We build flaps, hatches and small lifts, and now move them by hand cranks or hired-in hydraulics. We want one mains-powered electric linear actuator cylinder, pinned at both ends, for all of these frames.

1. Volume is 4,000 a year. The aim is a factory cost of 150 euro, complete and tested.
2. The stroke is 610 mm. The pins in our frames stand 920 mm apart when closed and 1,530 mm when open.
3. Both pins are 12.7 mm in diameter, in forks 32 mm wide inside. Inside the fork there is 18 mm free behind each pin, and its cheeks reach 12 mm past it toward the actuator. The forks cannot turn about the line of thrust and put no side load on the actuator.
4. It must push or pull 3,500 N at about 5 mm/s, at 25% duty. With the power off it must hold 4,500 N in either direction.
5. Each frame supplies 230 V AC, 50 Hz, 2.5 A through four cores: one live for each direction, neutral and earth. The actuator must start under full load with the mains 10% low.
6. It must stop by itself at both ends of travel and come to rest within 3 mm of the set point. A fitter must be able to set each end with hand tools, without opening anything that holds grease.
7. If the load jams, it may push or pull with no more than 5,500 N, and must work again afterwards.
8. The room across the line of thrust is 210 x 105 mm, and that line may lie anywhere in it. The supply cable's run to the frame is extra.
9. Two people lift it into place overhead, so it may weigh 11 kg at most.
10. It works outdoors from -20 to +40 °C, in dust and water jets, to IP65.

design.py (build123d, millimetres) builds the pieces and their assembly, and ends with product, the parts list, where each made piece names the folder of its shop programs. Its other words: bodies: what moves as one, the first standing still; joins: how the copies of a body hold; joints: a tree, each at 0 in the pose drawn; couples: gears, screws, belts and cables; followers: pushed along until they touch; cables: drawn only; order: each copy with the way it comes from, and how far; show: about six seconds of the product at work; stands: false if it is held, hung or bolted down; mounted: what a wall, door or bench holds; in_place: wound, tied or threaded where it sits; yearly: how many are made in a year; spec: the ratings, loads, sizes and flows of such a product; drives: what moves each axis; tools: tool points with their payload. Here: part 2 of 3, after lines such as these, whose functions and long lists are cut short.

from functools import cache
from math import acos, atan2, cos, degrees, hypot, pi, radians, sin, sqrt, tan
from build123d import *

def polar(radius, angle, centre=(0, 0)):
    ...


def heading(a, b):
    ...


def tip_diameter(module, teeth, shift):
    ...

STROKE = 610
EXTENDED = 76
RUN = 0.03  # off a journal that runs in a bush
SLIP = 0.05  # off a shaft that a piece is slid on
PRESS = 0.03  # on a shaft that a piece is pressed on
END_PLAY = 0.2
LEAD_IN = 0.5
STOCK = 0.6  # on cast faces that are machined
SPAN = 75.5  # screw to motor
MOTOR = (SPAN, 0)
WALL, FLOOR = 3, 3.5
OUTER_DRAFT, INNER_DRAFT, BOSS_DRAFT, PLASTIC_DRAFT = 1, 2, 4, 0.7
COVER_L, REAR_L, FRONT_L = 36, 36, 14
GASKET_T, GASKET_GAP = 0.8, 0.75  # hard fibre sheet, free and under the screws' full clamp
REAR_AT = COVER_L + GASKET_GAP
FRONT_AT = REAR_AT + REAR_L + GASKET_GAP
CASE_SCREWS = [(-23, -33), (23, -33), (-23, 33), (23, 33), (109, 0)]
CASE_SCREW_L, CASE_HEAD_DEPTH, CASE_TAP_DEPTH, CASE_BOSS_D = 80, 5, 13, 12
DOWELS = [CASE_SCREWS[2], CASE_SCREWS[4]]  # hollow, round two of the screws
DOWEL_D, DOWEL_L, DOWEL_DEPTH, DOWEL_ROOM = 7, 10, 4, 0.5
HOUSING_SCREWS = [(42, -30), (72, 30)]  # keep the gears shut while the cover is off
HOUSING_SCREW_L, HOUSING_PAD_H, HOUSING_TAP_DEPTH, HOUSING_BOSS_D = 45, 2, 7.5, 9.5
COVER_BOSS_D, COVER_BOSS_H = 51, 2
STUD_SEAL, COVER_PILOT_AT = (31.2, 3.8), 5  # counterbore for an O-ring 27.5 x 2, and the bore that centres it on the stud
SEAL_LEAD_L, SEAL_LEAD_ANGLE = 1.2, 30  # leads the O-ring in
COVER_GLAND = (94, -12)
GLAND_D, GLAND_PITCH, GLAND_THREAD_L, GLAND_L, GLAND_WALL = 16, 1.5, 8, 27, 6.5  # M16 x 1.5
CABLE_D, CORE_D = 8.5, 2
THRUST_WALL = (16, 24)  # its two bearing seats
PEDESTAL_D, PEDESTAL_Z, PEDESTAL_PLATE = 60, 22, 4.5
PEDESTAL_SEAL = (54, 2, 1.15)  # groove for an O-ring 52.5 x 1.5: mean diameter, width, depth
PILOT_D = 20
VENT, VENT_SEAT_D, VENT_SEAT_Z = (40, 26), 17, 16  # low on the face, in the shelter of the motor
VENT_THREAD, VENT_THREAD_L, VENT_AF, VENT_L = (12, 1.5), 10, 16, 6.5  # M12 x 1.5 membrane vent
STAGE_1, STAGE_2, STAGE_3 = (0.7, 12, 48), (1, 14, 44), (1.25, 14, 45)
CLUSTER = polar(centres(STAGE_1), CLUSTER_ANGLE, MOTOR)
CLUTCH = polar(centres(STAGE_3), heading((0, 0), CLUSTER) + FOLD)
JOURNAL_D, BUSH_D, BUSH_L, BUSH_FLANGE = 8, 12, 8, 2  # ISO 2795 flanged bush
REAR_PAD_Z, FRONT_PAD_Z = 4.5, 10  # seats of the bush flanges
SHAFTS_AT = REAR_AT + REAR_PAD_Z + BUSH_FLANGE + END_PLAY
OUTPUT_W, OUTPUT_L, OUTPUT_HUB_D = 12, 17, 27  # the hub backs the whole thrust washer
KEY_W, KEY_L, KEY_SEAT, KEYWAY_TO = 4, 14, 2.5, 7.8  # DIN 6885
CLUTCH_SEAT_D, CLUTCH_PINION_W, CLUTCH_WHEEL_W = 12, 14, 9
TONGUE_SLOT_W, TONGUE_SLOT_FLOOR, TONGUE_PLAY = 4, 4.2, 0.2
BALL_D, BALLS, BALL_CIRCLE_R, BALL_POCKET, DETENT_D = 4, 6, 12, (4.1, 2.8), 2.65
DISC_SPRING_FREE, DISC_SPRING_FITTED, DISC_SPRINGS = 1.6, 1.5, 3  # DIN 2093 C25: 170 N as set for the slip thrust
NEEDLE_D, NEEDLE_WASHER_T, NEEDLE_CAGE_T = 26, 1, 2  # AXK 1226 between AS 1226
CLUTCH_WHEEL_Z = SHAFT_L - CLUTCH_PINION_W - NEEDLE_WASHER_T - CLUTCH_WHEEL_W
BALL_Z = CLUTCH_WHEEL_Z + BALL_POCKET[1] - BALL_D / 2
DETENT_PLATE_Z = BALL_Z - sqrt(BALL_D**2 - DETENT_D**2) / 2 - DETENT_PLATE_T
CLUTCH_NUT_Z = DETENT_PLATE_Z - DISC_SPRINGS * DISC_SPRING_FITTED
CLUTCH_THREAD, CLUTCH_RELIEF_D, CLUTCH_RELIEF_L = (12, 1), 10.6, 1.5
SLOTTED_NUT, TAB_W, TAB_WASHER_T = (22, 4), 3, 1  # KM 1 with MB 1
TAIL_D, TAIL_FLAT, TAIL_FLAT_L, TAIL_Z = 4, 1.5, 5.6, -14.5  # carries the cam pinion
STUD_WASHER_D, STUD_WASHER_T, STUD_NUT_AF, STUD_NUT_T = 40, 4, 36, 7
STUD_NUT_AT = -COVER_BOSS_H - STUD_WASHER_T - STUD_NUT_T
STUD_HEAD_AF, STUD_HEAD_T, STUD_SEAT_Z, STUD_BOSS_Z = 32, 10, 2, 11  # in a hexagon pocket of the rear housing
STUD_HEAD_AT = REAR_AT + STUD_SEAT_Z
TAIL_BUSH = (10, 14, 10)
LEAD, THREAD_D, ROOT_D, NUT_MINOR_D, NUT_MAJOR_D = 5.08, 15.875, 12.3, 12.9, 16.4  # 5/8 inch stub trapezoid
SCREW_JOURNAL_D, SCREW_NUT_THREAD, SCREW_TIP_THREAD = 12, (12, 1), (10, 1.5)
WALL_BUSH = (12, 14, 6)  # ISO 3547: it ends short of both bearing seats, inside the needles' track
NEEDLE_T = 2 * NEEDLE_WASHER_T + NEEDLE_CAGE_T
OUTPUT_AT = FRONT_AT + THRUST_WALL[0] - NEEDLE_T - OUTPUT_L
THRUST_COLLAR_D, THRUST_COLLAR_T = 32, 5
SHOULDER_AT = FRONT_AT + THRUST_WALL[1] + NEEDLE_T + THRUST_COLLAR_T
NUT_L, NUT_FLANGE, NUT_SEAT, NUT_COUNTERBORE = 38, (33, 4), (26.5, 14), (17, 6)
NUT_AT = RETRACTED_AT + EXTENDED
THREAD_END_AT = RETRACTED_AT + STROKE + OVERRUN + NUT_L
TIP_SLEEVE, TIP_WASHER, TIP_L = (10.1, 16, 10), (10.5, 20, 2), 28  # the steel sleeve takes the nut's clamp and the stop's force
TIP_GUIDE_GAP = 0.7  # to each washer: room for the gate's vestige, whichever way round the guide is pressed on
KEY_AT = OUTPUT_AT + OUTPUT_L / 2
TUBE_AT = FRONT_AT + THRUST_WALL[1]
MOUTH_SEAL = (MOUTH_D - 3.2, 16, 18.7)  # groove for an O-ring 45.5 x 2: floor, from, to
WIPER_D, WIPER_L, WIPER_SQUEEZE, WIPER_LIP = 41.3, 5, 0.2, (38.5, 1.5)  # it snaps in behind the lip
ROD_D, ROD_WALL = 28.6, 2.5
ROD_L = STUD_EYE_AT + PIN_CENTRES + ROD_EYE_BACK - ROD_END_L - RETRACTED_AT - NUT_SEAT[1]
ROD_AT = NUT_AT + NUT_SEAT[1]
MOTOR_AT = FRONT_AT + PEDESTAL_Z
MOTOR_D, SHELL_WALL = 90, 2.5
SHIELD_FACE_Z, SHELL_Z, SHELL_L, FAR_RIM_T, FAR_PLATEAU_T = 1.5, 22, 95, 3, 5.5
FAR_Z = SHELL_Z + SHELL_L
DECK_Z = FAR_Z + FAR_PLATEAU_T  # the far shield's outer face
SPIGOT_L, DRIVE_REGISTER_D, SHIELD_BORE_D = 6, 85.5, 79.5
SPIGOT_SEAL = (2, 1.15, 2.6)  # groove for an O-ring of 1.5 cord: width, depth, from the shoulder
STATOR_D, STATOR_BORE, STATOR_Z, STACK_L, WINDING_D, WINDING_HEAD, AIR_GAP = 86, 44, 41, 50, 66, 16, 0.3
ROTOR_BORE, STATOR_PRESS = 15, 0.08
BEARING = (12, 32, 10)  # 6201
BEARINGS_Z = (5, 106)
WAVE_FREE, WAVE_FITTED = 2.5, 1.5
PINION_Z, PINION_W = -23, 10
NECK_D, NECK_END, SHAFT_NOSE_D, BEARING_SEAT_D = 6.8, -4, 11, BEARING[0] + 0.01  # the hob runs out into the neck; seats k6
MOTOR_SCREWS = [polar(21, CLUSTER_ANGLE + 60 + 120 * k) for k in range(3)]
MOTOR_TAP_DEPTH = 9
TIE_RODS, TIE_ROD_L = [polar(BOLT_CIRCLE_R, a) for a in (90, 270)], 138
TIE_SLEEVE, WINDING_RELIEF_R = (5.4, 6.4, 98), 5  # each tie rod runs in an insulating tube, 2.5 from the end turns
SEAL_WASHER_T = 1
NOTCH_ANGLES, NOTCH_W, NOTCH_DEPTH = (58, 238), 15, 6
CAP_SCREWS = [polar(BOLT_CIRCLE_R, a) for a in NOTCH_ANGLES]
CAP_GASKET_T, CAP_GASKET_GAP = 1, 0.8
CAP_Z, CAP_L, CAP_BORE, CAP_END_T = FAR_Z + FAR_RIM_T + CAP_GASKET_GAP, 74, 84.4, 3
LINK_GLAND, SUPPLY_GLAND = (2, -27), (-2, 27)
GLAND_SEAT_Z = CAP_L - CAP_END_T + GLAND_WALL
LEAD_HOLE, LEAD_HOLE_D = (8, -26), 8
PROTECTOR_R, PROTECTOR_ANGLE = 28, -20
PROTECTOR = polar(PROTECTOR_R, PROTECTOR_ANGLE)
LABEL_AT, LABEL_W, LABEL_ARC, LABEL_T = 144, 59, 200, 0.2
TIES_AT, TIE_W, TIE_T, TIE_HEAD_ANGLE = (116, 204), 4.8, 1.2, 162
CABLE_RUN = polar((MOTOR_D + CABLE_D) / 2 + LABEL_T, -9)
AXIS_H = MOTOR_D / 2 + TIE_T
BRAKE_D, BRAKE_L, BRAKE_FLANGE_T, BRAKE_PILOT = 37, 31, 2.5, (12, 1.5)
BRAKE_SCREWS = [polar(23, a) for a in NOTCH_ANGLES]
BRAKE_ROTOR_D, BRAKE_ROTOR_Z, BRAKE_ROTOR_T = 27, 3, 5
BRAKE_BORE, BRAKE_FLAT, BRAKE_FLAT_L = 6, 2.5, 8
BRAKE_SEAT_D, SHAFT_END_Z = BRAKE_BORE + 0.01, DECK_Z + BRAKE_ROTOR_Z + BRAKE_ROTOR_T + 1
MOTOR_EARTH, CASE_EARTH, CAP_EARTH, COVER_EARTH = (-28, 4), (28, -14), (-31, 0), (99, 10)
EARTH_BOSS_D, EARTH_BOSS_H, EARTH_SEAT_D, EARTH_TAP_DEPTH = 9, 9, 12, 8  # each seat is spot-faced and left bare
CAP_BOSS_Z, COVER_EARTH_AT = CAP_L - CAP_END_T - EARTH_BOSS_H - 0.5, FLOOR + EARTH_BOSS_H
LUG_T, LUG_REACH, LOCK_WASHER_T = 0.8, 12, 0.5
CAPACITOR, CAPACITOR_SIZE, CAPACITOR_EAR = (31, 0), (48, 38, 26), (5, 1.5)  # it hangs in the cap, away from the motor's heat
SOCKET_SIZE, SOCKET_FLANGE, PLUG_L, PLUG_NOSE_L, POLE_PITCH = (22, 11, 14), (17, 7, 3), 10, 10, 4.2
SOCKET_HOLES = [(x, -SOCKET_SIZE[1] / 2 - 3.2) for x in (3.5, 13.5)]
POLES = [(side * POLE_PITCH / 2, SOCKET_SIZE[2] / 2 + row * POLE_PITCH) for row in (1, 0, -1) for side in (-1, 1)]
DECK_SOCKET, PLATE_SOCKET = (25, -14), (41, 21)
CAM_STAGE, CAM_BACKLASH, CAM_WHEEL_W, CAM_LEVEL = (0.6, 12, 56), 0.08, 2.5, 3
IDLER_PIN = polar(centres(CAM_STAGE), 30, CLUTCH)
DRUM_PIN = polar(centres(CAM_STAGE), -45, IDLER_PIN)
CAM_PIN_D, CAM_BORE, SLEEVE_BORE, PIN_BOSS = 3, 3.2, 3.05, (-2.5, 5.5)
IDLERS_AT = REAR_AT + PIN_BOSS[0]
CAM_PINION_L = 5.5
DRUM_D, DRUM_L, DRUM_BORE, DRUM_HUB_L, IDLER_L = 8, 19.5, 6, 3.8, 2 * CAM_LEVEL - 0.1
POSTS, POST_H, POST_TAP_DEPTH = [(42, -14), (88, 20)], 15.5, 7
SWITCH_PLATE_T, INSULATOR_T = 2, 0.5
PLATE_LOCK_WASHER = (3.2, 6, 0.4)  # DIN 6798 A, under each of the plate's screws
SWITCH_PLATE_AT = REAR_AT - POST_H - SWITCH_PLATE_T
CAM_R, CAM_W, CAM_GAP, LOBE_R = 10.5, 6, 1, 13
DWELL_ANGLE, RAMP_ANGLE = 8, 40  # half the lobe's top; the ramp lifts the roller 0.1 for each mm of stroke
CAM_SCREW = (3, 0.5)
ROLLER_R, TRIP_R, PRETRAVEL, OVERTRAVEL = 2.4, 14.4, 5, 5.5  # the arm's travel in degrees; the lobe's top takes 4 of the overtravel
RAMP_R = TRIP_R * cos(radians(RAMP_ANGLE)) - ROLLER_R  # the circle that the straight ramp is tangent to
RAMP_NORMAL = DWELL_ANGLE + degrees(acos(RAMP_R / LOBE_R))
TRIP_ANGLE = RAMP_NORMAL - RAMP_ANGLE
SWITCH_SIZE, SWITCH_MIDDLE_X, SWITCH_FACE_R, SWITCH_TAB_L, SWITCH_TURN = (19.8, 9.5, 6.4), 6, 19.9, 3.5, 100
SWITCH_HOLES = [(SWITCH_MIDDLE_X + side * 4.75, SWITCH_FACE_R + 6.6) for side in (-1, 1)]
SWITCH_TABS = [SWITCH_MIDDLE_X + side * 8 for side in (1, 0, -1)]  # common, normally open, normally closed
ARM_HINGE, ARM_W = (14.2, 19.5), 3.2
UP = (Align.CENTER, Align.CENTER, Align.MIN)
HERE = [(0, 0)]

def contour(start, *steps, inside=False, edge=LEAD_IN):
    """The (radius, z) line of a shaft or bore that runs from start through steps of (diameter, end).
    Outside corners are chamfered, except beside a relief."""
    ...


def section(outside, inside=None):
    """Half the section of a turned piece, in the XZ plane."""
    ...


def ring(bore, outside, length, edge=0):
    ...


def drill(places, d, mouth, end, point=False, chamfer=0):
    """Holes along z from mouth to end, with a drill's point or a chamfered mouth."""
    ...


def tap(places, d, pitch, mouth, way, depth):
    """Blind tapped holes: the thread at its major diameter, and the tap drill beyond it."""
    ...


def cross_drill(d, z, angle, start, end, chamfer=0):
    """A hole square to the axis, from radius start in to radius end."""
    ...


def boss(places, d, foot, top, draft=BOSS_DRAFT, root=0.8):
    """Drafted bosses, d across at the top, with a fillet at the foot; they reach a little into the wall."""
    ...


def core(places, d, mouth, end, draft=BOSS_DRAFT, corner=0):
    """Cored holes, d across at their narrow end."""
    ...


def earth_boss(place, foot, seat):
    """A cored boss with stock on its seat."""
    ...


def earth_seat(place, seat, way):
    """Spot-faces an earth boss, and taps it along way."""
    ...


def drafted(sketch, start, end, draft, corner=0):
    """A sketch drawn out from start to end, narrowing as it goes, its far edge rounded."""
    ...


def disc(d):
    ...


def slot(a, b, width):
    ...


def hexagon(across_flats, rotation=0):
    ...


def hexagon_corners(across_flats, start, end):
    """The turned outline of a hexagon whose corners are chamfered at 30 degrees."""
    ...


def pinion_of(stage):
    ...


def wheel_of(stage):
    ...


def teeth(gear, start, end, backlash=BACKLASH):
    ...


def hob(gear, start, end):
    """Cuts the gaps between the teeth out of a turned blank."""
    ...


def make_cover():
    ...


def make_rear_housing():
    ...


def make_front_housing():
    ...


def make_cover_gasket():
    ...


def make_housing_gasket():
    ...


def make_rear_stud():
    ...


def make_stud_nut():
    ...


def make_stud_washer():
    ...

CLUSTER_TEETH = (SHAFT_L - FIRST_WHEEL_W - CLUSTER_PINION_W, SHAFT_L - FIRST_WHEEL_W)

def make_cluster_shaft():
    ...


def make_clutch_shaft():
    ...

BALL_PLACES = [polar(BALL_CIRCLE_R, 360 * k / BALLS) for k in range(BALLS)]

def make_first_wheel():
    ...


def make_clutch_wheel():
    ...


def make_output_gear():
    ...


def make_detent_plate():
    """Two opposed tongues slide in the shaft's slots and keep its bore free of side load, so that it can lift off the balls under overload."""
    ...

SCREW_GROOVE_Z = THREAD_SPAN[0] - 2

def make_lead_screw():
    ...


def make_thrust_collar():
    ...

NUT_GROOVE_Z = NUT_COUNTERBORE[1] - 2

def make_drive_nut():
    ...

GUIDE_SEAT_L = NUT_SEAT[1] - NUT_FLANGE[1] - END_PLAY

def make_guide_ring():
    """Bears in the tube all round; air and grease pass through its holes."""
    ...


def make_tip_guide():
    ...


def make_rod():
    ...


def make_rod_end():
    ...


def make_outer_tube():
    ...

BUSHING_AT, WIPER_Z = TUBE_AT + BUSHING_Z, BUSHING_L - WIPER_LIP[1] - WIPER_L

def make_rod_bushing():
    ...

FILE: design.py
# ---------------------------------------------------------------- motor

def spigot(d, shoulder, end):
    """The line of a spigot with a lead-in, in the order of rising z."""
    way = 1 if end > shoulder else -1
    return [((d - SLIP) / 2, shoulder), ((d - SLIP) / 2, end - way * LEAD_IN), ((d - SLIP) / 2 - LEAD_IN, end)][::way]


def turn_down(line):
    revolve(section([(MOTOR_D, line[0][1]), (MOTOR_D, line[-1][1])], line), Axis.Z, mode=Mode.SUBTRACT)


def seal_groove(register, middle):
    width, depth, _ = SPIGOT_SEAL
    with Locations((0, 0, middle - width / 2)):
        add(ring(register - 2 * depth, MOTOR_D, width), mode=Mode.SUBTRACT)


PILOT_L, SHAFT_HOLE_D = 3.5, 13
DRIVE_WEB_Z, DRIVE_BOSS_Z = SHIELD_FACE_Z + FLOOR, BEARINGS_Z[0] + BEARING[2]
DRIVE_SPIGOT, DRIVE_PILOT, FAR_SPIGOT = spigot(DRIVE_REGISTER_D, SHELL_Z, SHELL_Z + SPIGOT_L), spigot(PILOT_D, 0, -PILOT_L), spigot(STATOR_D, 0, -SPIGOT_L)
DRIVE_SEAL_Z, FAR_SEAL_Z = SHELL_Z + SPIGOT_SEAL[2], -SPIGOT_SEAL[2]


@cache
def drive_shield_casting():
    """Its zero is the face that bears on the pedestal."""
    top, shoulder = SHELL_Z + SPIGOT_L, SHELL_Z + STOCK
    with BuildPart() as part:
        add(drafted(disc(MOTOR_D), shoulder, SHIELD_FACE_Z, 1.3))
        chamfer(part.edges().sort_by(Axis.Z)[0], 2)
        add(drafted(disc(DRIVE_REGISTER_D + 2 * STOCK), shoulder, top, 2.5))
        add(drafted(disc(PEDESTAL_D), SHIELD_FACE_Z, -STOCK, 6))
        add(drafted(disc(PILOT_D + 2 * STOCK), -STOCK, -PILOT_L, BOSS_DRAFT))
        # Inside
        core(HERE, SHIELD_BORE_D - 1.2, top, DRIVE_WEB_Z, draft=2.4, corner=0.8)
        boss(HERE, BEARING[1] + 6, DRIVE_WEB_Z, DRIVE_BOSS_Z, draft=3)
        boss(MOTOR_SCREWS, 8.5, DRIVE_WEB_Z, DRIVE_BOSS_Z - 1, draft=3)
        core(HERE, BEARING[1] - 1.7, DRIVE_BOSS_Z, BEARINGS_Z[0] + STOCK, draft=3.2)
        core(HERE, BEARING[1] - 7, DRIVE_BOSS_Z, BEARINGS_Z[0] - 1.5, corner=0.8)
        core(HERE, SHAFT_HOLE_D, BEARINGS_Z[0], -PILOT_L)
        core(TIE_RODS, 5.4, SHIELD_FACE_Z, DRIVE_WEB_Z + 1, draft=5)
        core(MOTOR_SCREWS, 2.8, -STOCK, MOTOR_TAP_DEPTH, draft=3.2)
    return part.part


def make_drive_shield():
    with BuildPart() as part:
        add(drive_shield_casting())
        turn_down(DRIVE_SPIGOT)
        seal_groove(DRIVE_REGISTER_D, DRIVE_SEAL_Z)
        turn_down(DRIVE_PILOT)
        drill(HERE, BEARING[1], DRIVE_BOSS_Z, BEARINGS_Z[0], chamfer=LEAD_IN)
        tap(MOTOR_SCREWS, 5, 0.8, 0, 1, MOTOR_TAP_DEPTH)
    return part.part


# The far shield's zero is the shoulder that bears on the shell.
FAR_WEB_Z, FAR_BOSS_Z, FAR_TAP_Z = FAR_PLATEAU_T - FLOOR, BEARINGS_Z[1] - FAR_Z, -2.5
FAR_SEAT_Z = FAR_BOSS_Z + BEARING[2] + WAVE_FITTED
FAR_TAPS = [(CAP_SCREWS + [MOTOR_EARTH], 4, 0.7), (BRAKE_SCREWS, 3, 0.5)]
DECK_SOCKET_SCREWS = [(DECK_SOCKET[0] - y, DECK_SOCKET[1] + x) for x, y in SOCKET_HOLES]


@cache
def far_shield_casting():
    deck = FAR_PLATEAU_T + STOCK
    with BuildPart() as part:
        add(drafted(disc(MOTOR_D), -STOCK, FAR_RIM_T, 3))
        add(drafted(disc(CAP_BORE - 0.4), FAR_RIM_T, deck, 5))
        # Inside
        add(drafted(disc(STATOR_D + 2 * STOCK), -STOCK, -SPIGOT_L, 2.5))
        core(HERE, SHIELD_BORE_D - 0.4, -SPIGOT_L, FAR_WEB_Z, draft=3.5, corner=0.8)
        boss(HERE, BEARING[1] + 6, FAR_WEB_Z, FAR_BOSS_Z, draft=3)
        for places, d, _ in FAR_TAPS:
            boss(places, d + 4.5, FAR_WEB_Z, FAR_TAP_Z)
        core(HERE, BEARING[1] - 1.7, FAR_BOSS_Z, FAR_SEAT_Z - STOCK, draft=3)
        core(HERE, BEARING[1] - 9, FAR_BOSS_Z, FAR_SEAT_Z + 1.5, corner=0.8)
        core(HERE, BRAKE_PILOT[0] - 1.6, FAR_SEAT_Z, deck)
        core(TIE_RODS, 5.3, FAR_WEB_Z - 1, deck, draft=5)
        core([LEAD_HOLE], LEAD_HOLE_D - 0.1, FAR_WEB_Z - 1, deck, draft=5)
    return part.part


def make_far_shield():
    with BuildPart() as part:
        add(far_shield_casting())
        split(bisect_by=Plane.XY.offset(FAR_PLATEAU_T), keep=Keep.BOTTOM)
        turn_down(FAR_SPIGOT)
        seal_groove(STATOR_D, FAR_SEAL_Z)
        drill(HERE, BEARING[1], FAR_BOSS_Z, FAR_SEAT_Z, chamfer=LEAD_IN)
        drill(HERE, BRAKE_PILOT[0], FAR_PLATEAU_T, FAR_SEAT_Z, chamfer=LEAD_IN)
        for places, d, _ in FAR_TAPS:
            drill(places, d, FAR_PLATEAU_T, FAR_TAP_Z - 1)
        drill(DECK_SOCKET_SCREWS, 3, FAR_PLATEAU_T, FAR_WEB_Z - 1)
    return part.part


MOTOR_SHELL = contour(0, (MOTOR_D, SHELL_L), edge=0.3), contour(0, (DRIVE_REGISTER_D, STATOR_Z - SHELL_Z), (STATOR_D, SHELL_L), inside=True)


def make_motor_shell():
    with BuildPart() as part:
        revolve(section(*MOTOR_SHELL), Axis.Z)
    return part.part


@cache
def motor_cap_casting():
    ceiling, seat = CAP_L - CAP_END_T, CAP_L - NOTCH_DEPTH
    with BuildPart() as room:
        add(drafted(disc(CAP_BORE), -STOCK, ceiling, 1.2, corner=1.5))
        for screw, angle in zip(CAP_SCREWS, NOTCH_ANGLES):
            add(drafted(slot(screw, polar(MOTOR_D, angle), NOTCH_W + 6), ceiling + 1, seat - CAP_END_T, BOSS_DRAFT, corner=2), mode=Mode.SUBTRACT)
    with BuildPart() as part:
        add(drafted(disc(MOTOR_D), -STOCK, CAP_L, OUTER_DRAFT, corner=1.5))
        add(room.part, mode=Mode.SUBTRACT)
        for screw, angle in zip(CAP_SCREWS, NOTCH_ANGLES):
            add(drafted(slot(screw, polar(MOTOR_D, angle), NOTCH_W), CAP_L + 1, seat, 5, corner=1), mode=Mode.SUBTRACT)
        core(CAP_SCREWS, 4.4, seat - CAP_END_T - 1, seat, draft=5)
        boss([LINK_GLAND, SUPPLY_GLAND], GLAND_D + 7, CAP_L, GLAND_SEAT_Z)
        core([LINK_GLAND, SUPPLY_GLAND], GLAND_D - 3, ceiling, GLAND_SEAT_Z)
        # Inside
        for place in (CAP_EARTH, CAPACITOR):
            earth_boss(place, ceiling, CAP_BOSS_Z)
        add(drafted(slot((-14, -12), (-14, 12), 3), ceiling + 1, CAP_BOSS_Z, 3))  # the capacitor lies on this rib
    return part.part


def make_motor_cap():
    with BuildPart() as part:
        add(motor_cap_casting())
        split(bisect_by=Plane.XY, keep=Keep.TOP)
        drill([LINK_GLAND, SUPPLY_GLAND], GLAND_D, GLAND_SEAT_Z, GLAND_SEAT_Z - GLAND_WALL)
        for place in (CAP_EARTH, CAPACITOR):
            earth_seat(place, CAP_BOSS_Z, 1)
    return part.part


def make_cap_gasket():
    return ring(CAP_BORE - 0.5, MOTOR_D, CAP_GASKET_T)


MOTOR_SHAFT = (PINION_Z, (tip_diameter(*pinion_of(STAGE_1)), PINION_Z + PINION_W), (NECK_D, NECK_END), (SHAFT_NOSE_D, BEARINGS_Z[0]), (BEARING_SEAT_D, BEARINGS_Z[0] + BEARING[2]),
               (ROTOR_BORE + 2, STATOR_Z), (ROTOR_BORE + PRESS, BEARINGS_Z[1]), (BEARING_SEAT_D, BEARINGS_Z[1] + BEARING[2]), (BRAKE_SEAT_D, SHAFT_END_Z))


def make_motor_shaft():
    with BuildPart() as part:
        revolve(section(contour(*MOTOR_SHAFT, edge=0.3)), Axis.Z)
        hob(pinion_of(STAGE_1), PINION_Z, PINION_Z + PINION_W)
        with Locations((BRAKE_FLAT + 1, 0, SHAFT_END_Z - BRAKE_FLAT_L)):
            Box(2, 2 * BRAKE_BORE, BRAKE_FLAT_L, align=UP, mode=Mode.SUBTRACT)
    return part.part


def make_label():
    """Left blank. Its middle lies toward -y."""
    with BuildPart() as part:
        with BuildSketch(Plane.XZ.rotated((0, 0, -90 - LABEL_ARC / 2))):
            with Locations((MOTOR_D / 2, 0)):
                Rectangle(LABEL_T, LABEL_W, align=Align.MIN)
        revolve(axis=Axis.Z, revolution_arc=LABEL_ARC)
    return part.part


# ---------------------------------------------------------------- limit switch gear

def make_cam_pinion():
    with BuildPart() as part:
        teeth(pinion_of(CAM_STAGE), 0, CAM_PINION_L, CAM_BACKLASH)
        with BuildSketch():
            Circle((TAIL_D - 2 * PRESS) / 2)
            with Locations((TAIL_FLAT, 0)):
                Rectangle(TAIL_D, TAIL_D, align=(Align.MIN, Align.CENTER), mode=Mode.SUBTRACT)
        extrude(amount=CAM_PINION_L, mode=Mode.SUBTRACT)
    return part.part


def make_cam_idler():
    with BuildPart() as part:
        teeth(wheel_of(CAM_STAGE), 0, CAM_WHEEL_W, CAM_BACKLASH)
        teeth(pinion_of(CAM_STAGE), CAM_WHEEL_W, IDLER_L, CAM_BACKLASH)
        drill(HERE, CAM_BORE, 0, IDLER_L)
    return part.part


def make_cam_drum():
    with BuildPart() as part:
        teeth(wheel_of(CAM_STAGE), 0, CAM_WHEEL_W, CAM_BACKLASH)
        add(drafted(disc(DRUM_D + 3), CAM_WHEEL_W, DRUM_HUB_L, BOSS_DRAFT))
        drill(HERE, DRUM_BORE, 0, DRUM_HUB_L)
    return part.part


DRUM_SEAT_D = DRUM_BORE + 0.08
CAM_SLEEVE = contour(0, (DRUM_SEAT_D, DRUM_HUB_L), (DRUM_D - RUN, DRUM_L), edge=0.3)


def make_cam_sleeve():
    """Runs on the drum's pin and bears the cams' set screws; its knurled end is pressed into the wheel."""
    with BuildPart() as part:
        revolve(section(CAM_SLEEVE), Axis.Z)
        drill(HERE, SLEEVE_BORE, 0, DRUM_L)
    return part.part


def cam_outline():
    """The lobe points along +x."""
    foot = RAMP_NORMAL - degrees(acos(RAMP_R / CAM_R))
    with BuildSketch() as outline:
        with BuildLine():
            CenterArc((0, 0), LOBE_R, -DWELL_ANGLE, 2 * DWELL_ANGLE)
            CenterArc((0, 0), CAM_R, foot, 360 - 2 * foot)
            for side in (-1, 1):
                Line(polar(LOBE_R, side * DWELL_ANGLE), polar(CAM_R, side * foot))
        make_face()
        fillet(outline.vertices(), 0.5)
    return outline.sketch


def make_cam():
    with BuildPart() as part:
        extrude(cam_outline(), CAM_W, dir=(0, 0, 1))
        drill(HERE, DRUM_D, 0, CAM_W)
        cross_drill(CAM_SCREW[0], CAM_W / 2, 180, CAM_R + 1, 0)
    return part.part


def at_switch(point):
    """A point of a switch as it lies about the drum's pin."""
    return polar(hypot(*point), heading((0, 0), point) + SWITCH_TURN)


def from_drum(places):
    return [(x - DRUM_PIN[0], y - DRUM_PIN[1]) for x, y in places]


SWITCH_SCREWS = [at_switch(hole) for hole in SWITCH_HOLES]
PLATE_SOCKET_SCREWS = from_drum([(PLATE_SOCKET[0] + x, PLATE_SOCKET[1] - y) for x, y in SOCKET_HOLES])
PLATE_HOLES, PLATE_HOLE_D, PLATE_DRUM_HOLE = from_drum([*POSTS, IDLER_PIN]), 3.4, DRUM_D + 0.4
PLATE_TAPS = [(SWITCH_SCREWS, 2, 0.4), (PLATE_SOCKET_SCREWS, 3, 0.5)]


def make_switch_plate():
    """Its zero is on the drum's pin. It also keeps the cores off the wheels."""
    with BuildPart() as part:
        with BuildSketch() as outline:
            Polygon((-33, -22), (-22, -32), (10, -32), (21, -14), (25, 24), (6, 34), (-33, 34), align=None)
            fillet(outline.vertices(), 4)
        extrude(amount=SWITCH_PLATE_T)
        drill(HERE, PLATE_DRUM_HOLE, 0, SWITCH_PLATE_T)
        drill(PLATE_HOLES, PLATE_HOLE_D, 0, SWITCH_PLATE_T)
        for places, d, _ in PLATE_TAPS:
            drill(places, d, 0, SWITCH_PLATE_T)
    return part.part


def make_switch_insulator():
    with BuildPart() as part:
        with BuildSketch():
            with Locations((SWITCH_MIDDLE_X, SWITCH_FACE_R)):
                RectangleRounded(SWITCH_SIZE[0] + 2, 18, 1, align=(Align.CENTER, Align.MIN))
        extrude(amount=INSULATOR_T)
        drill(SWITCH_HOLES, 3, 0, INSULATOR_T)
    return part.part


# ---------------------------------------------------------------- bought parts

def make_cap_screw(d, length):
    head, key = {3: (5.5, 2.5), 4: (7, 3), 5: (8.5, 4)}[d]
    with BuildPart() as part:
        revolve(section([(0.38 * d, -length), (d / 2, 0.12 * d - length), (d / 2, 0), (head / 2, 0), (head / 2, 0.9 * d), (head / 2 - 0.08 * d, d)]), Axis.Z)
        extrude(hexagon(key).moved(Pos(0, 0, d)), -0.55 * d, mode=Mode.SUBTRACT)
    return part.part


def make_pan_screw(d, length):
    head, height = {2: (4, 1.6), 3: (5.6, 2.4), 4: (8, 3.1)}[d]
    with BuildPart() as part:
        revolve(section([(0.38 * d, -length), (d / 2, 0.12 * d - length), (d / 2, 0), (head / 2, 0), (head / 2, 0.45 * height), (0.3 * head, height)]), Axis.Z)
        with Locations((0, 0, height)), PolarLocations(0, 2, angular_range=180):
            Box(0.5 * head, 0.2 * d, height, mode=Mode.SUBTRACT)
    return part.part


def make_set_screw(d, length):
    with BuildPart() as part:
        revolve(section([(0.38 * d, -length), (d / 2, 0.12 * d - length), (d / 2, 0)]), Axis.Z)
        extrude(hexagon(d / 2), -d / 2, mode=Mode.SUBTRACT)
    return part.part


def make_nut(d, across_flats, height, collar=0):
    with BuildPart() as part:
        revolve(section(hexagon_corners(across_flats, 0, height)), Axis.Z)
        extrude(hexagon(across_flats), height, mode=Mode.INTERSECT)
        if collar:
            revolve(section([(0.47 * across_flats, height), (0.4 * across_flats, height + collar)]), Axis.Z)
        drill(HERE, d, 0, height + collar)
    return part.part


def make_slotted_nut():
    outside, height = SLOTTED_NUT
    with BuildPart() as part:
        add(ring(CLUTCH_THREAD[0], outside, height))
        with PolarLocations(outside / 2, 4):
            Box(4, TAB_W, height, align=UP, mode=Mode.SUBTRACT)
    return part.part


def make_tab_washer():  # only the tab that is bent into the nut is drawn
    with BuildPart() as part:
        add(ring(CLUTCH_THREAD[0] + 0.1, SLOTTED_NUT[0] - 1, TAB_WASHER_T))
        with Locations((TONGUE_SLOT_FLOOR + 0.3, 0, 0)):
            Box(2, TAB_W, TAB_WASHER_T, align=(Align.MIN, Align.CENTER, Align.MIN))
        with Locations((1.3 - SLOTTED_NUT[0] / 2, 0, 0)):
            Box(TAB_WASHER_T, TAB_W - 0.1, 2.5, align=(Align.CENTER, Align.CENTER, Align.MAX))
    return part.part


def make_threaded_rod(d, length):
    with BuildPart() as part:
        revolve(section(contour(-length, (d, 0), edge=0.12 * d)), Axis.Z)
    return part.part


def make_pin(d, length):
    with BuildPart() as part:
        revolve(section(contour(0, (d, length), edge=0.1 * d)), Axis.Z)
    return part.part


def make_key():
    with BuildPart() as part:
        with BuildSketch(Plane.YZ.offset(SCREW_JOURNAL_D / 2 - KEY_SEAT)):
            SlotOverall(KEY_L, KEY_W, rotation=90)
        extrude(amount=KEY_W)
    return part.part


def make_ball():
    with BuildPart() as part:
        Sphere(BALL_D / 2)
    return part.part


def make_o_ring(bore, cord):
    with BuildPart() as part:
        Torus((bore + cord) / 2, cord / 2)
    return part.part


def make_flanged_bush():
    with BuildPart() as part:
        revolve(section(contour(-BUSH_FLANGE, (BUSH_D + 4, 0), (BUSH_D, BUSH_L - BUSH_FLANGE), edge=0.3),
                        contour(-BUSH_FLANGE, (JOURNAL_D, BUSH_L - BUSH_FLANGE), inside=True, edge=0.3)), Axis.Z)
    return part.part


def make_needle_cage():
    with BuildPart() as part:
        add(ring(SCREW_JOURNAL_D + 0.1, NEEDLE_D, 1).moved(Pos(0, 0, 0.5)))
        add(ring(SCREW_JOURNAL_D + 2.5, NEEDLE_D - 2.5, NEEDLE_CAGE_T))  # the needles' track
    return part.part


def make_disc_spring():
    cone = DISC_SPRING_FITTED - 0.7
    with BuildPart() as part:
        revolve(section([(12.5, cone), (12.5, DISC_SPRING_FITTED)], [(6.1, 0), (6.1, 0.7)]), Axis.Z)
    return part.part


def make_wave_washer():  # a ring of its fitted height
    return ring(BEARING[1] - 6, BEARING[1] - 0.6, WAVE_FITTED)


def make_wiper():
    lip = ROD_D / 2 - 0.7  # before the rod spreads it
    with BuildPart() as part:
        revolve(section([(WIPER_D / 2, 0), (WIPER_D / 2, WIPER_L), (lip + 3, WIPER_L), (lip + 1.3, WIPER_L + 2)], [(lip + 1.7, 0), (lip + 1.7, 2), (lip, WIPER_L - 0.5), (lip, WIPER_L + 2)]), Axis.Z)
    return part.part


def stator_slots(inset=0):
    with BuildSketch() as slots:
        with PolarLocations(0, 12, start_angle=15):
            Polygon((23.5 + inset, inset - 3.2), (32 - inset, inset - 5.2), (32 - inset, 5.2 - inset), (23.5 + inset, 3.2 - inset), align=None)
    return slots.sketch


def make_stator_core():
    with BuildPart() as part:
        add(ring(STATOR_BORE, STATOR_D + STATOR_PRESS, STACK_L))
        extrude(stator_slots(), STACK_L, dir=(0, 0, 1), mode=Mode.SUBTRACT)
        with PolarLocations(STATOR_BORE / 2 + 0.5, 12, start_angle=15):
            Box(3, 2, STACK_L, align=UP, mode=Mode.SUBTRACT)
        drill(TIE_RODS, TIE_SLEEVE[1] + 0.1, 0, STACK_L)
    return part.part


def make_stator_winding():
    with BuildPart() as part:
        extrude(stator_slots(0.3), STACK_L, dir=(0, 0, 1))
        for start in (-WINDING_HEAD, STACK_L):
            with BuildSketch(Plane.XZ) as head:
                with Locations((STATOR_BORE / 2 + 1, start)):
                    Rectangle((WINDING_D - STATOR_BORE) / 2 - 1, WINDING_HEAD, align=Align.MIN)
                fillet(head.vertices().group_by(Axis.Y)[0 if start < 0 else -1], 3)
            revolve(axis=Axis.Z)
        drill(TIE_RODS, 2 * WINDING_RELIEF_R, -WINDING_HEAD, STACK_L + WINDING_HEAD)  # the end turns are pressed back here
    return part.part

def make_rotor():
    with BuildPart() as part:
        add(ring(ROTOR_BORE, STATOR_BORE - 2 * AIR_GAP, STACK_L))
        with Locations((0, 0, -6), (0, 0, STACK_L)):
            add(ring(26, STATOR_BORE - 2, 6, edge=1))
    return part.part


def make_protector():
    with BuildPart() as part:
        Box(7, 15, 4, align=UP)
        fillet(part.edges().filter_by(Axis.Y), 1)
    return part.part


def make_motor_brake():
    """Magnet, springs and armature in one housing."""
    with BuildPart() as part:
        revolve(section(contour(-BRAKE_PILOT[1], (BRAKE_PILOT[0] - SLIP, 0), (BRAKE_D, BRAKE_L))), Axis.Z)
        extrude(slot(*BRAKE_SCREWS, 8), BRAKE_FLANGE_T)
        drill(BRAKE_SCREWS, 3.4, 0, BRAKE_FLANGE_T)
        drill(HERE, BRAKE_BORE + 3, -BRAKE_PILOT[1], BRAKE_L)
        drill(HERE, BRAKE_ROTOR_D + 1, BRAKE_ROTOR_Z - END_PLAY, BRAKE_ROTOR_Z + BRAKE_ROTOR_T + END_PLAY)
    return part.part


def make_brake_rotor():  # the lined disc and its splined hub as one
    with BuildPart() as part:
        with BuildSketch():
            Circle(BRAKE_ROTOR_D / 2)
            Circle(BRAKE_BORE / 2, mode=Mode.SUBTRACT)
            with Locations((BRAKE_FLAT, 0)):
                Rectangle(BRAKE_BORE, BRAKE_BORE, align=(Align.MIN, Align.CENTER))
        extrude(amount=BRAKE_ROTOR_T)
    return part.part


def make_capacitor():
    """Its zero is the hole in its ear; the box lies toward -x."""
    reach, thick = CAPACITOR_EAR
    with BuildPart() as part:
        with Locations((-reach, 0)):
            Box(*CAPACITOR_SIZE, align=(Align.MAX, Align.CENTER, Align.MIN))
        fillet(part.edges().filter_by(Axis.X), 2)
        extrude(slot((-reach, 0), (0, 0), 9), thick)
        drill(HERE, 4.4, 0, thick)
    return part.part


def plug_nose(play=0):
    """The section of the plug's nose: one corner is cut off as its key."""
    half, low, high = SOCKET_SIZE[1] / 2 - 1.2 + play, 1.2 - play, SOCKET_SIZE[2] - 1.2 + play
    with BuildSketch(Plane.YZ.offset(SOCKET_SIZE[0])) as nose:
        Polygon((-half, low), (half, low), (half, high - 2), (half - 2, high), (-half, high), align=None)
    return nose.sketch


def pole_holes(end, way):
    with BuildSketch(Plane.YZ.offset(end)) as holes:
        with Locations(*POLES):
            Rectangle(POLE_PITCH - 1, POLE_PITCH - 1)
    extrude(holes.sketch, 4, dir=(way, 0, 0), mode=Mode.SUBTRACT)


def make_socket():
    """Its mouth faces +x. The flange and the catch for the latch lie toward -y."""
    length, width, height = SOCKET_SIZE
    with BuildPart() as part:
        Box(*SOCKET_SIZE, align=(Align.MIN, Align.CENTER, Align.MIN))
        with Locations((0, -width / 2)):
            Box(*SOCKET_FLANGE, align=(Align.MIN, Align.MAX, Align.MIN))
        with BuildSketch(Plane.XY.offset(height / 2)):
            Polygon((length, -width / 2), (length - 2.5, -width / 2), (length - 2.5, -width / 2 - 0.7), align=None)
        extrude(amount=2, both=True)
        extrude(plug_nose(SLIP), PLUG_NOSE_L, dir=(-1, 0, 0), mode=Mode.SUBTRACT)
        pole_holes(0, 1)
        drill(SOCKET_HOLES, 3.2, 0, SOCKET_FLANGE[2])
    return part.part


def make_plug():
    """Drawn as it sits in the socket."""
    length, width, height = SOCKET_SIZE
    back, side, hook = length + PLUG_L, -width / 2, length - 2.6
    with BuildPart() as part:
        with Locations((length, 0, height / 2)):
            Box(PLUG_L, width - 1, height - 0.8, align=(Align.MIN, Align.CENTER, Align.CENTER))
        extrude(plug_nose(), PLUG_NOSE_L - END_PLAY, dir=(-1, 0, 0))
        with BuildSketch(Plane.XY.offset(height / 2)):  # the latch
            Polygon((back, side + 0.5), (back - 2, side + 0.5), (back - 2, side - 0.9), (hook, side - 0.9), (hook, side - 0.1), (hook - 2, side - 0.9),
                    (hook - 2, side - 1.9), (back, side - 1.9), align=None)
        extrude(amount=2, both=True)
        pole_holes(back, -1)
    return part.part


def make_grommet():
    with BuildPart() as part:
        revolve(section(contour(-FLOOR - 1.2, (LEAD_HOLE_D + 2.5, -FLOOR), (LEAD_HOLE_D, 0), (LEAD_HOLE_D + 2.5, 1.2)), contour(-FLOOR - 1.2, (6, 1.2), inside=True)), Axis.Z)
    return part.part


def make_earth_lug():
    """A ring terminal whose barrel lies along +x."""
    with BuildPart() as part:
        extrude(slot((0, 0), (LUG_REACH - 4, 0), 3.5), LUG_T)
        Cylinder(4, LUG_T, align=UP)
        with Locations((LUG_REACH - 3, 0, 2)):
            Cylinder(2, 6, rotation=(0, 90, 0))
        drill(HERE, 4.3, 0, LUG_T)
    return part.part


def make_switch():
    """Drawn about the drum's pin, with its roller toward -y."""
    _, height, thick = SWITCH_SIZE
    with BuildPart() as part:
        with Locations((SWITCH_MIDDLE_X, SWITCH_FACE_R + height / 2)):
            Box(*SWITCH_SIZE, align=UP)
        with Locations(*[(x, SWITCH_FACE_R + height + SWITCH_TAB_L / 2, thick / 2) for x in SWITCH_TABS]):
            Box(0.6, SWITCH_TAB_L, 3)
        with Locations(ARM_HINGE):
            Cylinder(1.4, thick, align=UP)
        drill([ARM_HINGE], 3, (thick - ARM_W) / 2 - END_PLAY, (thick + ARM_W) / 2 + END_PLAY)
        drill([ARM_HINGE], 1.3, 0, thick)
        drill(SWITCH_HOLES, 2.35, 0, thick)
    return part.part


def make_switch_roller():
    """The roller on its hinged arm, at rest."""
    trip = (0, TRIP_R)
    roller = polar(hypot(ARM_HINGE[0], ARM_HINGE[1] - TRIP_R), heading(ARM_HINGE, trip) + PRETRAVEL, ARM_HINGE)
    elbow = (roller[0], roller[1] + ROLLER_R + 0.6)
    with BuildPart() as part:
        with BuildSketch(Plane.XY.offset(SWITCH_SIZE[2] / 2)):
            add(slot(ARM_HINGE, elbow, 0.4))
            add(slot(elbow, roller, 1.2))
            with Locations(roller):
                Circle(ROLLER_R)
        extrude(amount=ARM_W / 2, both=True)
        with Locations((*ARM_HINGE, SWITCH_SIZE[2] / 2)):
            Cylinder(0.5, SWITCH_SIZE[2] - 1)
    return part.part


def make_gland():
    with BuildPart() as part:
        revolve(section([(GLAND_D / 2, -GLAND_THREAD_L), (GLAND_D / 2, 0), (12.2, 0), (12.2, 4), (11, 5), (9.5, 5), (9.5, 9), (11, 9), (12.4, 10), (12.4, 19), (10.8, 20.5)]), Axis.Z)
        extrude(hexagon(22, 30), GLAND_L, both=True, mode=Mode.INTERSECT)
        with Locations((0, 0, 20)):
            Cylinder(10.6, GLAND_L - 20, align=UP)
        fillet(part.edges().sort_by(Axis.Z)[-1], 5)
        Cylinder(12.3, 1.5, align=UP)  # the collar over its seal
        drill(HERE, CABLE_D, -GLAND_THREAD_L, GLAND_L)
    return part.part


def make_vent():
    """Its membrane lies under the head, which breathes at its side."""
    d = VENT_THREAD[0]
    with BuildPart() as part:
        revolve(section([(d / 2 - 0.8, -VENT_THREAD_L), (d / 2, 0.8 - VENT_THREAD_L), (d / 2, 0), *hexagon_corners(VENT_AF, 0, VENT_L)]), Axis.Z)
        extrude(hexagon(VENT_AF), VENT_THREAD_L, both=True, mode=Mode.INTERSECT)
        drill(HERE, d / 2, -VENT_THREAD_L, VENT_L / 2)
    return part.part


def make_cable_tie():
    """Drawn tight round the motor and the link cable."""
    big, small = MOTOR_D / 2, CABLE_D / 2
    toward, spread = heading((0, 0), CABLE_RUN), degrees(acos((big - small) / hypot(*CABLE_RUN)))
    with BuildPart() as part:
        with BuildSketch():
            for grow, mode in ((TIE_T, Mode.ADD), (0, Mode.SUBTRACT)):
                on_motor = [polar(big + grow, toward + a) for a in (spread, 180, -spread)]
                on_cable = [polar(small + grow, toward + a, CABLE_RUN) for a in (-spread, 0, spread)]
                with BuildLine():
                    ThreePointArc(*on_motor)
                    Line(on_motor[2], on_cable[0])
                    ThreePointArc(*on_cable)
                    Line(on_cable[2], on_motor[0])
                make_face(mode=mode)
        extrude(amount=TIE_W, dir=(0, 0, 1))
        with Locations(Rot(0, 0, TIE_HEAD_ANGLE) * Pos(big + 2.7, 0, TIE_W / 2)):
            Box(5, 8, 7.6)
    return part.part


# ---------------------------------------------------------------- assembly

def spot(place, station):
    return [place[0], station, AXIS_H - place[1]]


def at(place, station, turn=0, back=False):
    """Places a piece with its z along the rod, or pointing back."""
    return Pos(*spot(place, station)) * Rot(-90, 0, 0) * Rot(0, 0, turn) * Rot(180 * back, 0, 0)


def on_motor(place, z, turn=0, back=False):
    return at((SPAN + place[0], place[1]), MOTOR_AT + z, turn, back)


def on_drum(place, station, turn=0, back=False):
    return at((DRUM_PIN[0] + place[0], DRUM_PIN[1] + place[1]), station, turn, back)


def radial(angle, radius):
    return Rot(0, 0, angle) * Pos(radius, 0, 0) * Rot(0, 90, 0)


def meshed(known, known_teeth, turn, other, other_teeth):
    """The turn at which the other gear's teeth lie in the known gear's gaps."""
    line = heading(known, other)
    return line + 180 + (180 - (turn - line) * known_teeth) / other_teeth


AXIS = (0, 0)
SCREW_TURN = 360 * ((SHOULDER_AT + SCREW_GROOVE_Z + LEAD / 2 - NUT_AT - NUT_GROOVE_Z) / LEAD % 1)
CLUTCH_TURN = meshed(AXIS, STAGE_3[2], SCREW_TURN, CLUTCH, STAGE_3[1])
CLUSTER_TURN = meshed(CLUTCH, STAGE_2[2], CLUTCH_TURN, CLUSTER, STAGE_2[1])
MOTOR_TURN = meshed(CLUSTER, STAGE_1[2], CLUSTER_TURN, MOTOR, STAGE_1[1])
CAM_AXES, CAM_TURNS = [CLUTCH, IDLER_PIN, DRUM_PIN, IDLER_PIN, DRUM_PIN], [CLUTCH_TURN]
for driver, driven in zip(CAM_AXES, CAM_AXES[1:]):
    CAM_TURNS.append(meshed(driver, CAM_STAGE[1], CAM_TURNS[-1], driven, CAM_STAGE[2]))
DRUM_RATE = 360 / LEAD * STAGE_3[2] / STAGE_3[1] * (CAM_STAGE[1] / CAM_STAGE[2]) ** 4  # degrees for each mm of stroke
LOBE_TURNS = [90 + SWITCH_TURN + TRIP_ANGLE + DRUM_RATE * EXTENDED, 90 + SWITCH_TURN - TRIP_ANGLE - DRUM_RATE * (STROKE - EXTENDED)]  # retracted, extended
CAMS_AT = [SWITCH_PLATE_AT - END_PLAY - CAM_W - k * (CAM_W + CAM_GAP) for k in (0, 1)]
SWITCHES_AT = [SWITCH_PLATE_AT - INSULATOR_T - k * SWITCH_SIZE[2] for k in (1, 2)]
DRUM_AT = IDLERS_AT - 3 * CAM_LEVEL - 0.1
GASKET_SQUEEZE = (GASKET_T - GASKET_GAP) / 2
ROD_END_AT = ROD_AT + ROD_L
NOTCH_Z, GLANDS_Z = CAP_Z + CAP_L - NOTCH_DEPTH, CAP_Z + GLAND_SEAT_Z
DECK_AT, CAP_BOSS_AT = MOTOR_AT + DECK_Z, MOTOR_AT + CAP_Z + CAP_BOSS_Z
# Place, station, turn, and whether it faces back: on the far shield, the rear housing, the motor cap and the cover
EARTHS = [((SPAN + MOTOR_EARTH[0], MOTOR_EARTH[1]), DECK_AT, -90, False), (CASE_EARTH, REAR_AT - EARTH_BOSS_H, 90, True),
          ((SPAN + CAP_EARTH[0], CAP_EARTH[1]), CAP_BOSS_AT, 90, True), (COVER_EARTH, COVER_EARTH_AT, -90, False)]
SOCKETS = [((SPAN + DECK_SOCKET[0], DECK_SOCKET[1]), DECK_AT, 90, False), (PLATE_SOCKET, SWITCH_PLATE_AT, 0, True)]

if __name__ == "__main__":
    bush, needle_cage, needle_washer = make_flanged_bush(), make_needle_cage(), ring(SCREW_JOURNAL_D + 0.1, NEEDLE_D, NEEDLE_WASHER_T)
    idler, cam, switch, roller, socket, plug = make_cam_idler(), make_cam(), make_switch(), make_switch_roller(), make_socket(), make_plug()
    gland, tie, lug, ball, disc_spring = make_gland(), make_cable_tie(), make_earth_lug(), make_ball(), make_disc_spring()
    inner_ring, outer_ring = ring(BEARING[0], 18.4, BEARING[2]), ring(18.6, BEARING[1], BEARING[2], edge=0.3)
    case_screw, housing_screw, motor_screw = make_cap_screw(5, CASE_SCREW_L), make_cap_screw(4, HOUSING_SCREW_L), make_cap_screw(5, 12)
    tie_rod, tie_nut, tie_washer = make_threaded_rod(5, TIE_ROD_L), make_nut(5, 8, 4.7, 1.5), ring(5.2, 9, SEAL_WASHER_T)
    cap_screw, cap_washer, shield_seal = make_cap_screw(4, 75), ring(4.2, 8, SEAL_WASHER_T), make_o_ring(83, 1.5)
    pan_m2, pan_m3, pan_m4, brake_screw, cam_screw = make_pan_screw(2, 16), make_pan_screw(3, 8), make_pan_screw(4, 8), make_cap_screw(3, 8), make_set_screw(3, 6)
    dowel, screw_nut, tip_washer = ring(5.4, DOWEL_D, DOWEL_L, edge=0.3), make_nut(12, 18, 6), ring(*TIP_WASHER)
    tie_sleeve, lock_washer, plate_lock_washer = ring(*TIE_SLEEVE), ring(4.3, 8, LOCK_WASHER_T), ring(*PLATE_LOCK_WASHER)
    screw_turned, clutch_turned = at(AXIS, 0, SCREW_TURN), at(CLUTCH, SHAFTS_AT, CLUTCH_TURN)
    rear_needles_at, front_needles_at, tip_sleeve_at = OUTPUT_AT + OUTPUT_L, FRONT_AT + THRUST_WALL[1], THREAD_END_AT + TIP_WASHER[2]

    assembly = Compound(children=[
        at(AXIS, FRONT_AT) * make_front_housing(),  # Front housing-1
        at(AXIS, REAR_AT) * make_rear_housing(),  # Rear housing-1
        at(AXIS, 0) * make_cover(),  # Cover-1
        at(AXIS, REAR_AT + REAR_L - GASKET_SQUEEZE) * make_housing_gasket(),  # Housing gasket-1
        at(AXIS, COVER_L - GASKET_SQUEEZE) * make_cover_gasket(),  # Cover gasket-1
        *[at(place, CASE_HEAD_DEPTH, back=True) * case_screw for place in CASE_SCREWS],  # Case screw
        *[at(place, REAR_AT - HOUSING_PAD_H, back=True) * housing_screw for place in HOUSING_SCREWS],  # Housing screw
        *[at(place, FRONT_AT + DOWEL_DEPTH - DOWEL_L) * dowel for place in DOWELS],  # Dowel
        *[at(place, FRONT_AT + FRONT_PAD_Z) * bush for place in (CLUSTER, CLUTCH)],  # Shaft bush
        *[at(place, REAR_AT + REAR_PAD_Z, back=True) * bush for place in (CLUSTER, CLUTCH)],  # Shaft bush
        at(VENT, FRONT_AT + VENT_SEAT_Z) * make_vent(),  # Vent-1
        at(AXIS, 0, 90) * make_rear_stud(),  # Rear stud-1
        at(AXIS, STUD_HEAD_AT + STUD_HEAD_T - TAIL_BUSH[2]) * ring(*TAIL_BUSH, edge=0.3),  # Tail bush-1
        at(AXIS, (SEAL_LEAD_L + STUD_SEAL[1]) / 2 - COVER_BOSS_H) * make_o_ring(27.5, 2),  # Stud seal-1
        at(AXIS, STUD_NUT_AT + STUD_NUT_T) * make_stud_washer(),  # Stud washer-1
        at(AXIS, STUD_NUT_AT) * make_stud_nut(),  # Stud nut-1

        at(CLUSTER, SHAFTS_AT, CLUSTER_TURN) * make_cluster_shaft(),  # Cluster shaft-1
        at(CLUSTER, SHAFTS_AT + CLUSTER_TEETH[1], CLUSTER_TURN) * make_first_wheel(),  # First wheel-1
        clutch_turned * make_clutch_shaft(),  # Clutch shaft-1
        clutch_turned * Pos(0, 0, CLUTCH_WHEEL_Z) * make_clutch_wheel(),  # Clutch wheel-1
        *[clutch_turned * Pos(*place, BALL_Z) * ball for place in BALL_PLACES],  # Clutch ball
        clutch_turned * Pos(0, 0, DETENT_PLATE_Z) * make_detent_plate(),  # Detent plate-1
        *[clutch_turned * Pos(0, 0, CLUTCH_NUT_Z + (k + k % 2) * DISC_SPRING_FITTED) * Rot(180 * k, 0, 0) * disc_spring for k in range(DISC_SPRINGS)],  # Disc spring
        clutch_turned * Pos(0, 0, CLUTCH_NUT_Z - TAB_WASHER_T) * make_tab_washer(),  # Tab washer-1
        clutch_turned * Pos(0, 0, CLUTCH_NUT_Z - TAB_WASHER_T - SLOTTED_NUT[1]) * make_slotted_nut(),  # Clutch nut-1

        screw_turned * Pos(0, 0, SHOULDER_AT) * make_lead_screw(),  # Lead screw-1
        screw_turned * Pos(0, 0, OUTPUT_AT) * make_output_gear(),  # Output gear-1
        screw_turned * Pos(0, 0, KEY_AT) * make_key(),  # Key-1
        *[at(AXIS, OUTPUT_AT - 6 * k) * screw_nut for k in (1, 2)],  # Screw nut
        at(AXIS, FRONT_AT + (sum(THRUST_WALL) - WALL_BUSH[2]) / 2) * ring(*WALL_BUSH, edge=0.3),  # Wall bush-1
        *[at(AXIS, station + z) * needle_washer for station in (rear_needles_at, front_needles_at) for z in (0, NEEDLE_T - NEEDLE_WASHER_T)],  # Thrust washer
        clutch_turned * Pos(0, 0, CLUTCH_WHEEL_Z + CLUTCH_WHEEL_W) * needle_washer,  # Thrust washer-5
        *[at(AXIS, station + NEEDLE_WASHER_T) * needle_cage for station in (rear_needles_at, front_needles_at)],  # Needle cage
        at(AXIS, SHOULDER_AT - THRUST_COLLAR_T) * make_thrust_collar(),  # Thrust collar-1
        *[at(AXIS, station) * tip_washer for station in (THREAD_END_AT, tip_sleeve_at + TIP_SLEEVE[2])],  # Tip washer
        at(AXIS, tip_sleeve_at) * ring(*TIP_SLEEVE, edge=0.3),  # Tip sleeve-1
        at(AXIS, tip_sleeve_at + TIP_GUIDE_GAP) * make_tip_guide(),  # Tip guide-1
        at(AXIS, tip_sleeve_at + TIP_SLEEVE[2] + TIP_WASHER[2]) * make_nut(10, 16, 8.4, 3),  # Tip nut-1

        at(AXIS, NUT_AT) * make_drive_nut(),  # Drive nut-1
        at(AXIS, NUT_AT + NUT_FLANGE[1] + GUIDE_SEAT_L, back=True) * make_guide_ring(),  # Guide ring-1
        at(AXIS, ROD_AT) * make_rod(),  # Rod-1
        at(AXIS, ROD_END_AT) * make_rod_end(),  # Rod end-1
        at(AXIS, TUBE_AT) * make_outer_tube(),  # Outer tube-1
        at(AXIS, BUSHING_AT) * make_rod_bushing(),  # Rod bushing-1
        at(AXIS, BUSHING_AT + (MOUTH_SEAL[1] + MOUTH_SEAL[2]) / 2) * make_o_ring(45.5, 2),  # Mouth seal-1
        at(AXIS, BUSHING_AT + WIPER_Z) * make_wiper(),  # Rod wiper-1

        on_motor(AXIS, 0) * make_drive_shield(),  # Drive shield-1
        on_motor(AXIS, -PEDESTAL_SEAL[2] / 2) * make_o_ring(PEDESTAL_SEAL[0] - 1.5, 1.5),  # Pedestal seal-1
        *[on_motor(place, -PEDESTAL_PLATE, back=True) * motor_screw for place in MOTOR_SCREWS],  # Motor screw
        on_motor(AXIS, SHELL_Z) * make_motor_shell(),  # Motor shell-1
        on_motor(AXIS, FAR_Z) * make_far_shield(),  # Far shield-1
        *[on_motor(AXIS, z) * shield_seal for z in (DRIVE_SEAL_Z, FAR_Z + FAR_SEAL_Z)],  # Shield seal
        on_motor(AXIS, STATOR_Z) * make_stator_core(),  # Stator core-1
        on_motor(AXIS, STATOR_Z) * make_stator_winding(),  # Stator winding-1
        *[on_motor(place, STATOR_Z + (STACK_L - TIE_SLEEVE[2]) / 2) * tie_sleeve for place in TIE_RODS],  # Tie sleeve
        on_motor(PROTECTOR, STATOR_Z + STACK_L + WINDING_HEAD, PROTECTOR_ANGLE) * make_protector(),  # Thermal protector-1
        on_motor(AXIS, 0, MOTOR_TURN) * make_motor_shaft(),  # Motor shaft-1
        on_motor(AXIS, STATOR_Z) * make_rotor(),  # Rotor-1
        *[on_motor(AXIS, z) * inner_ring for z in BEARINGS_Z],  # Bearing inner ring
        *[on_motor(AXIS, z) * outer_ring for z in BEARINGS_Z],  # Bearing outer ring
        on_motor(AXIS, BEARINGS_Z[1] + BEARING[2]) * make_wave_washer(),  # Wave washer-1
        *[on_motor(place, (DECK_Z + SHIELD_FACE_Z + TIE_ROD_L) / 2) * tie_rod for place in TIE_RODS],  # Tie rod
        *[on_motor(place, z) * tie_washer for z in (DECK_Z, SHIELD_FACE_Z - SEAL_WASHER_T) for place in TIE_RODS],  # Tie washer
        *[on_motor(place, DECK_Z + SEAL_WASHER_T) * tie_nut for place in TIE_RODS],  # Tie nut
        *[on_motor(place, SHIELD_FACE_Z - SEAL_WASHER_T, back=True) * tie_nut for place in TIE_RODS],  # Tie nut
        on_motor(LEAD_HOLE, DECK_Z) * make_grommet(),  # Lead grommet-1
        on_motor(AXIS, DECK_Z) * make_motor_brake(),  # Motor brake-1
        on_motor(AXIS, DECK_Z + BRAKE_ROTOR_Z, MOTOR_TURN) * make_brake_rotor(),  # Brake rotor-1
        *[on_motor(place, DECK_Z + BRAKE_FLANGE_T) * brake_screw for place in BRAKE_SCREWS],  # Brake screw
        on_motor(CAPACITOR, CAP_Z + CAP_BOSS_Z, back=True) * make_capacitor(),  # Capacitor-1
        on_motor(CAPACITOR, CAP_Z + CAP_BOSS_Z - CAPACITOR_EAR[1], back=True) * pan_m4,  # Capacitor screw-1
        on_motor(AXIS, CAP_Z - (CAP_GASKET_T + CAP_GASKET_GAP) / 2) * make_cap_gasket(),  # Cap gasket-1
        on_motor(AXIS, CAP_Z) * make_motor_cap(),  # Motor cap-1
        *[on_motor(place, NOTCH_Z) * cap_washer for place in CAP_SCREWS],  # Cap washer
        *[on_motor(place, NOTCH_Z + SEAL_WASHER_T) * cap_screw for place in CAP_SCREWS],  # Cap screw
        *[on_motor(place, GLANDS_Z) * gland for place in (LINK_GLAND, SUPPLY_GLAND)],  # Gland
        at(COVER_GLAND, 0, back=True) * gland,  # Gland-3
        at(MOTOR, LABEL_AT) * make_label(),  # Label-1
        *[at(MOTOR, station) * tie for station in TIES_AT],  # Cable tie

        at(IDLER_PIN, REAR_AT + PIN_BOSS[1], back=True) * make_pin(CAM_PIN_D, 22),  # Idler pin-1
        at(DRUM_PIN, REAR_AT + PIN_BOSS[1], back=True) * make_pin(CAM_PIN_D, 35),  # Drum pin-1
        clutch_turned * Pos(0, 0, TAIL_Z) * make_cam_pinion(),  # Cam pinion-1
        at(DRUM_PIN, IDLERS_AT - CAM_LEVEL) * ring(3.1, 5, CAM_LEVEL),  # Idler spacer-1
        *[at(CAM_AXES[k + 1], IDLERS_AT - k * CAM_LEVEL - 0.1, CAM_TURNS[k + 1], back=True) * idler for k in range(3)],  # Cam idler
        at(DRUM_PIN, DRUM_AT, CAM_TURNS[4], back=True) * make_cam_drum(),  # Cam drum-1
        at(DRUM_PIN, DRUM_AT, CAM_TURNS[4], back=True) * make_cam_sleeve(),  # Cam sleeve-1
        at(IDLER_PIN, SWITCH_PLATE_AT + SWITCH_PLATE_T + 0.3) * ring(3.2, 7, 0.5),  # Idler washer-1
        at(DRUM_PIN, SWITCH_PLATE_AT) * make_switch_plate(),  # Switch plate-1
        *[at(place, SWITCH_PLATE_AT, back=True) * plate_lock_washer for place in POSTS],  # Plate lock washer
        *[at(place, SWITCH_PLATE_AT - PLATE_LOCK_WASHER[2], back=True) * pan_m3 for place in POSTS],  # Plate screw
        *[at(DRUM_PIN, CAMS_AT[k], LOBE_TURNS[k]) * cam for k in (0, 1)],  # Cam
        *[at(DRUM_PIN, CAMS_AT[k] + CAM_W / 2, LOBE_TURNS[k]) * radial(180, (DRUM_D - RUN) / 2 + 6) * cam_screw for k in (0, 1)],  # Cam screw
        at(DRUM_PIN, SWITCH_PLATE_AT - INSULATOR_T, SWITCH_TURN) * make_switch_insulator(),  # Switch insulator-1
        *[at(DRUM_PIN, station, SWITCH_TURN) * switch for station in SWITCHES_AT],  # Limit switch
        *[at(DRUM_PIN, station, SWITCH_TURN) * roller for station in SWITCHES_AT],  # Switch roller
        *[on_drum(place, SWITCHES_AT[1], back=True) * pan_m2 for place in SWITCH_SCREWS],  # Long switch screw

        *[at(*earth) * lock_washer for earth in EARTHS],  # Lock washer
        *[at(*earth) * Pos(0, 0, LOCK_WASHER_T) * lug for earth in EARTHS],  # Earth lug
        *[at(*earth) * Pos(0, 0, LOCK_WASHER_T + LUG_T) * pan_m4 for earth in EARTHS],  # Earth screw
        *[at(*place) * socket for place in SOCKETS],  # Connector socket
        *[at(*place) * plug for place in SOCKETS],  # Connector plug
        *[at(*place) * Pos(*hole, SOCKET_FLANGE[2]) * pan_m3 for place in SOCKETS for hole in SOCKET_HOLES],  # Connector screw
    ])
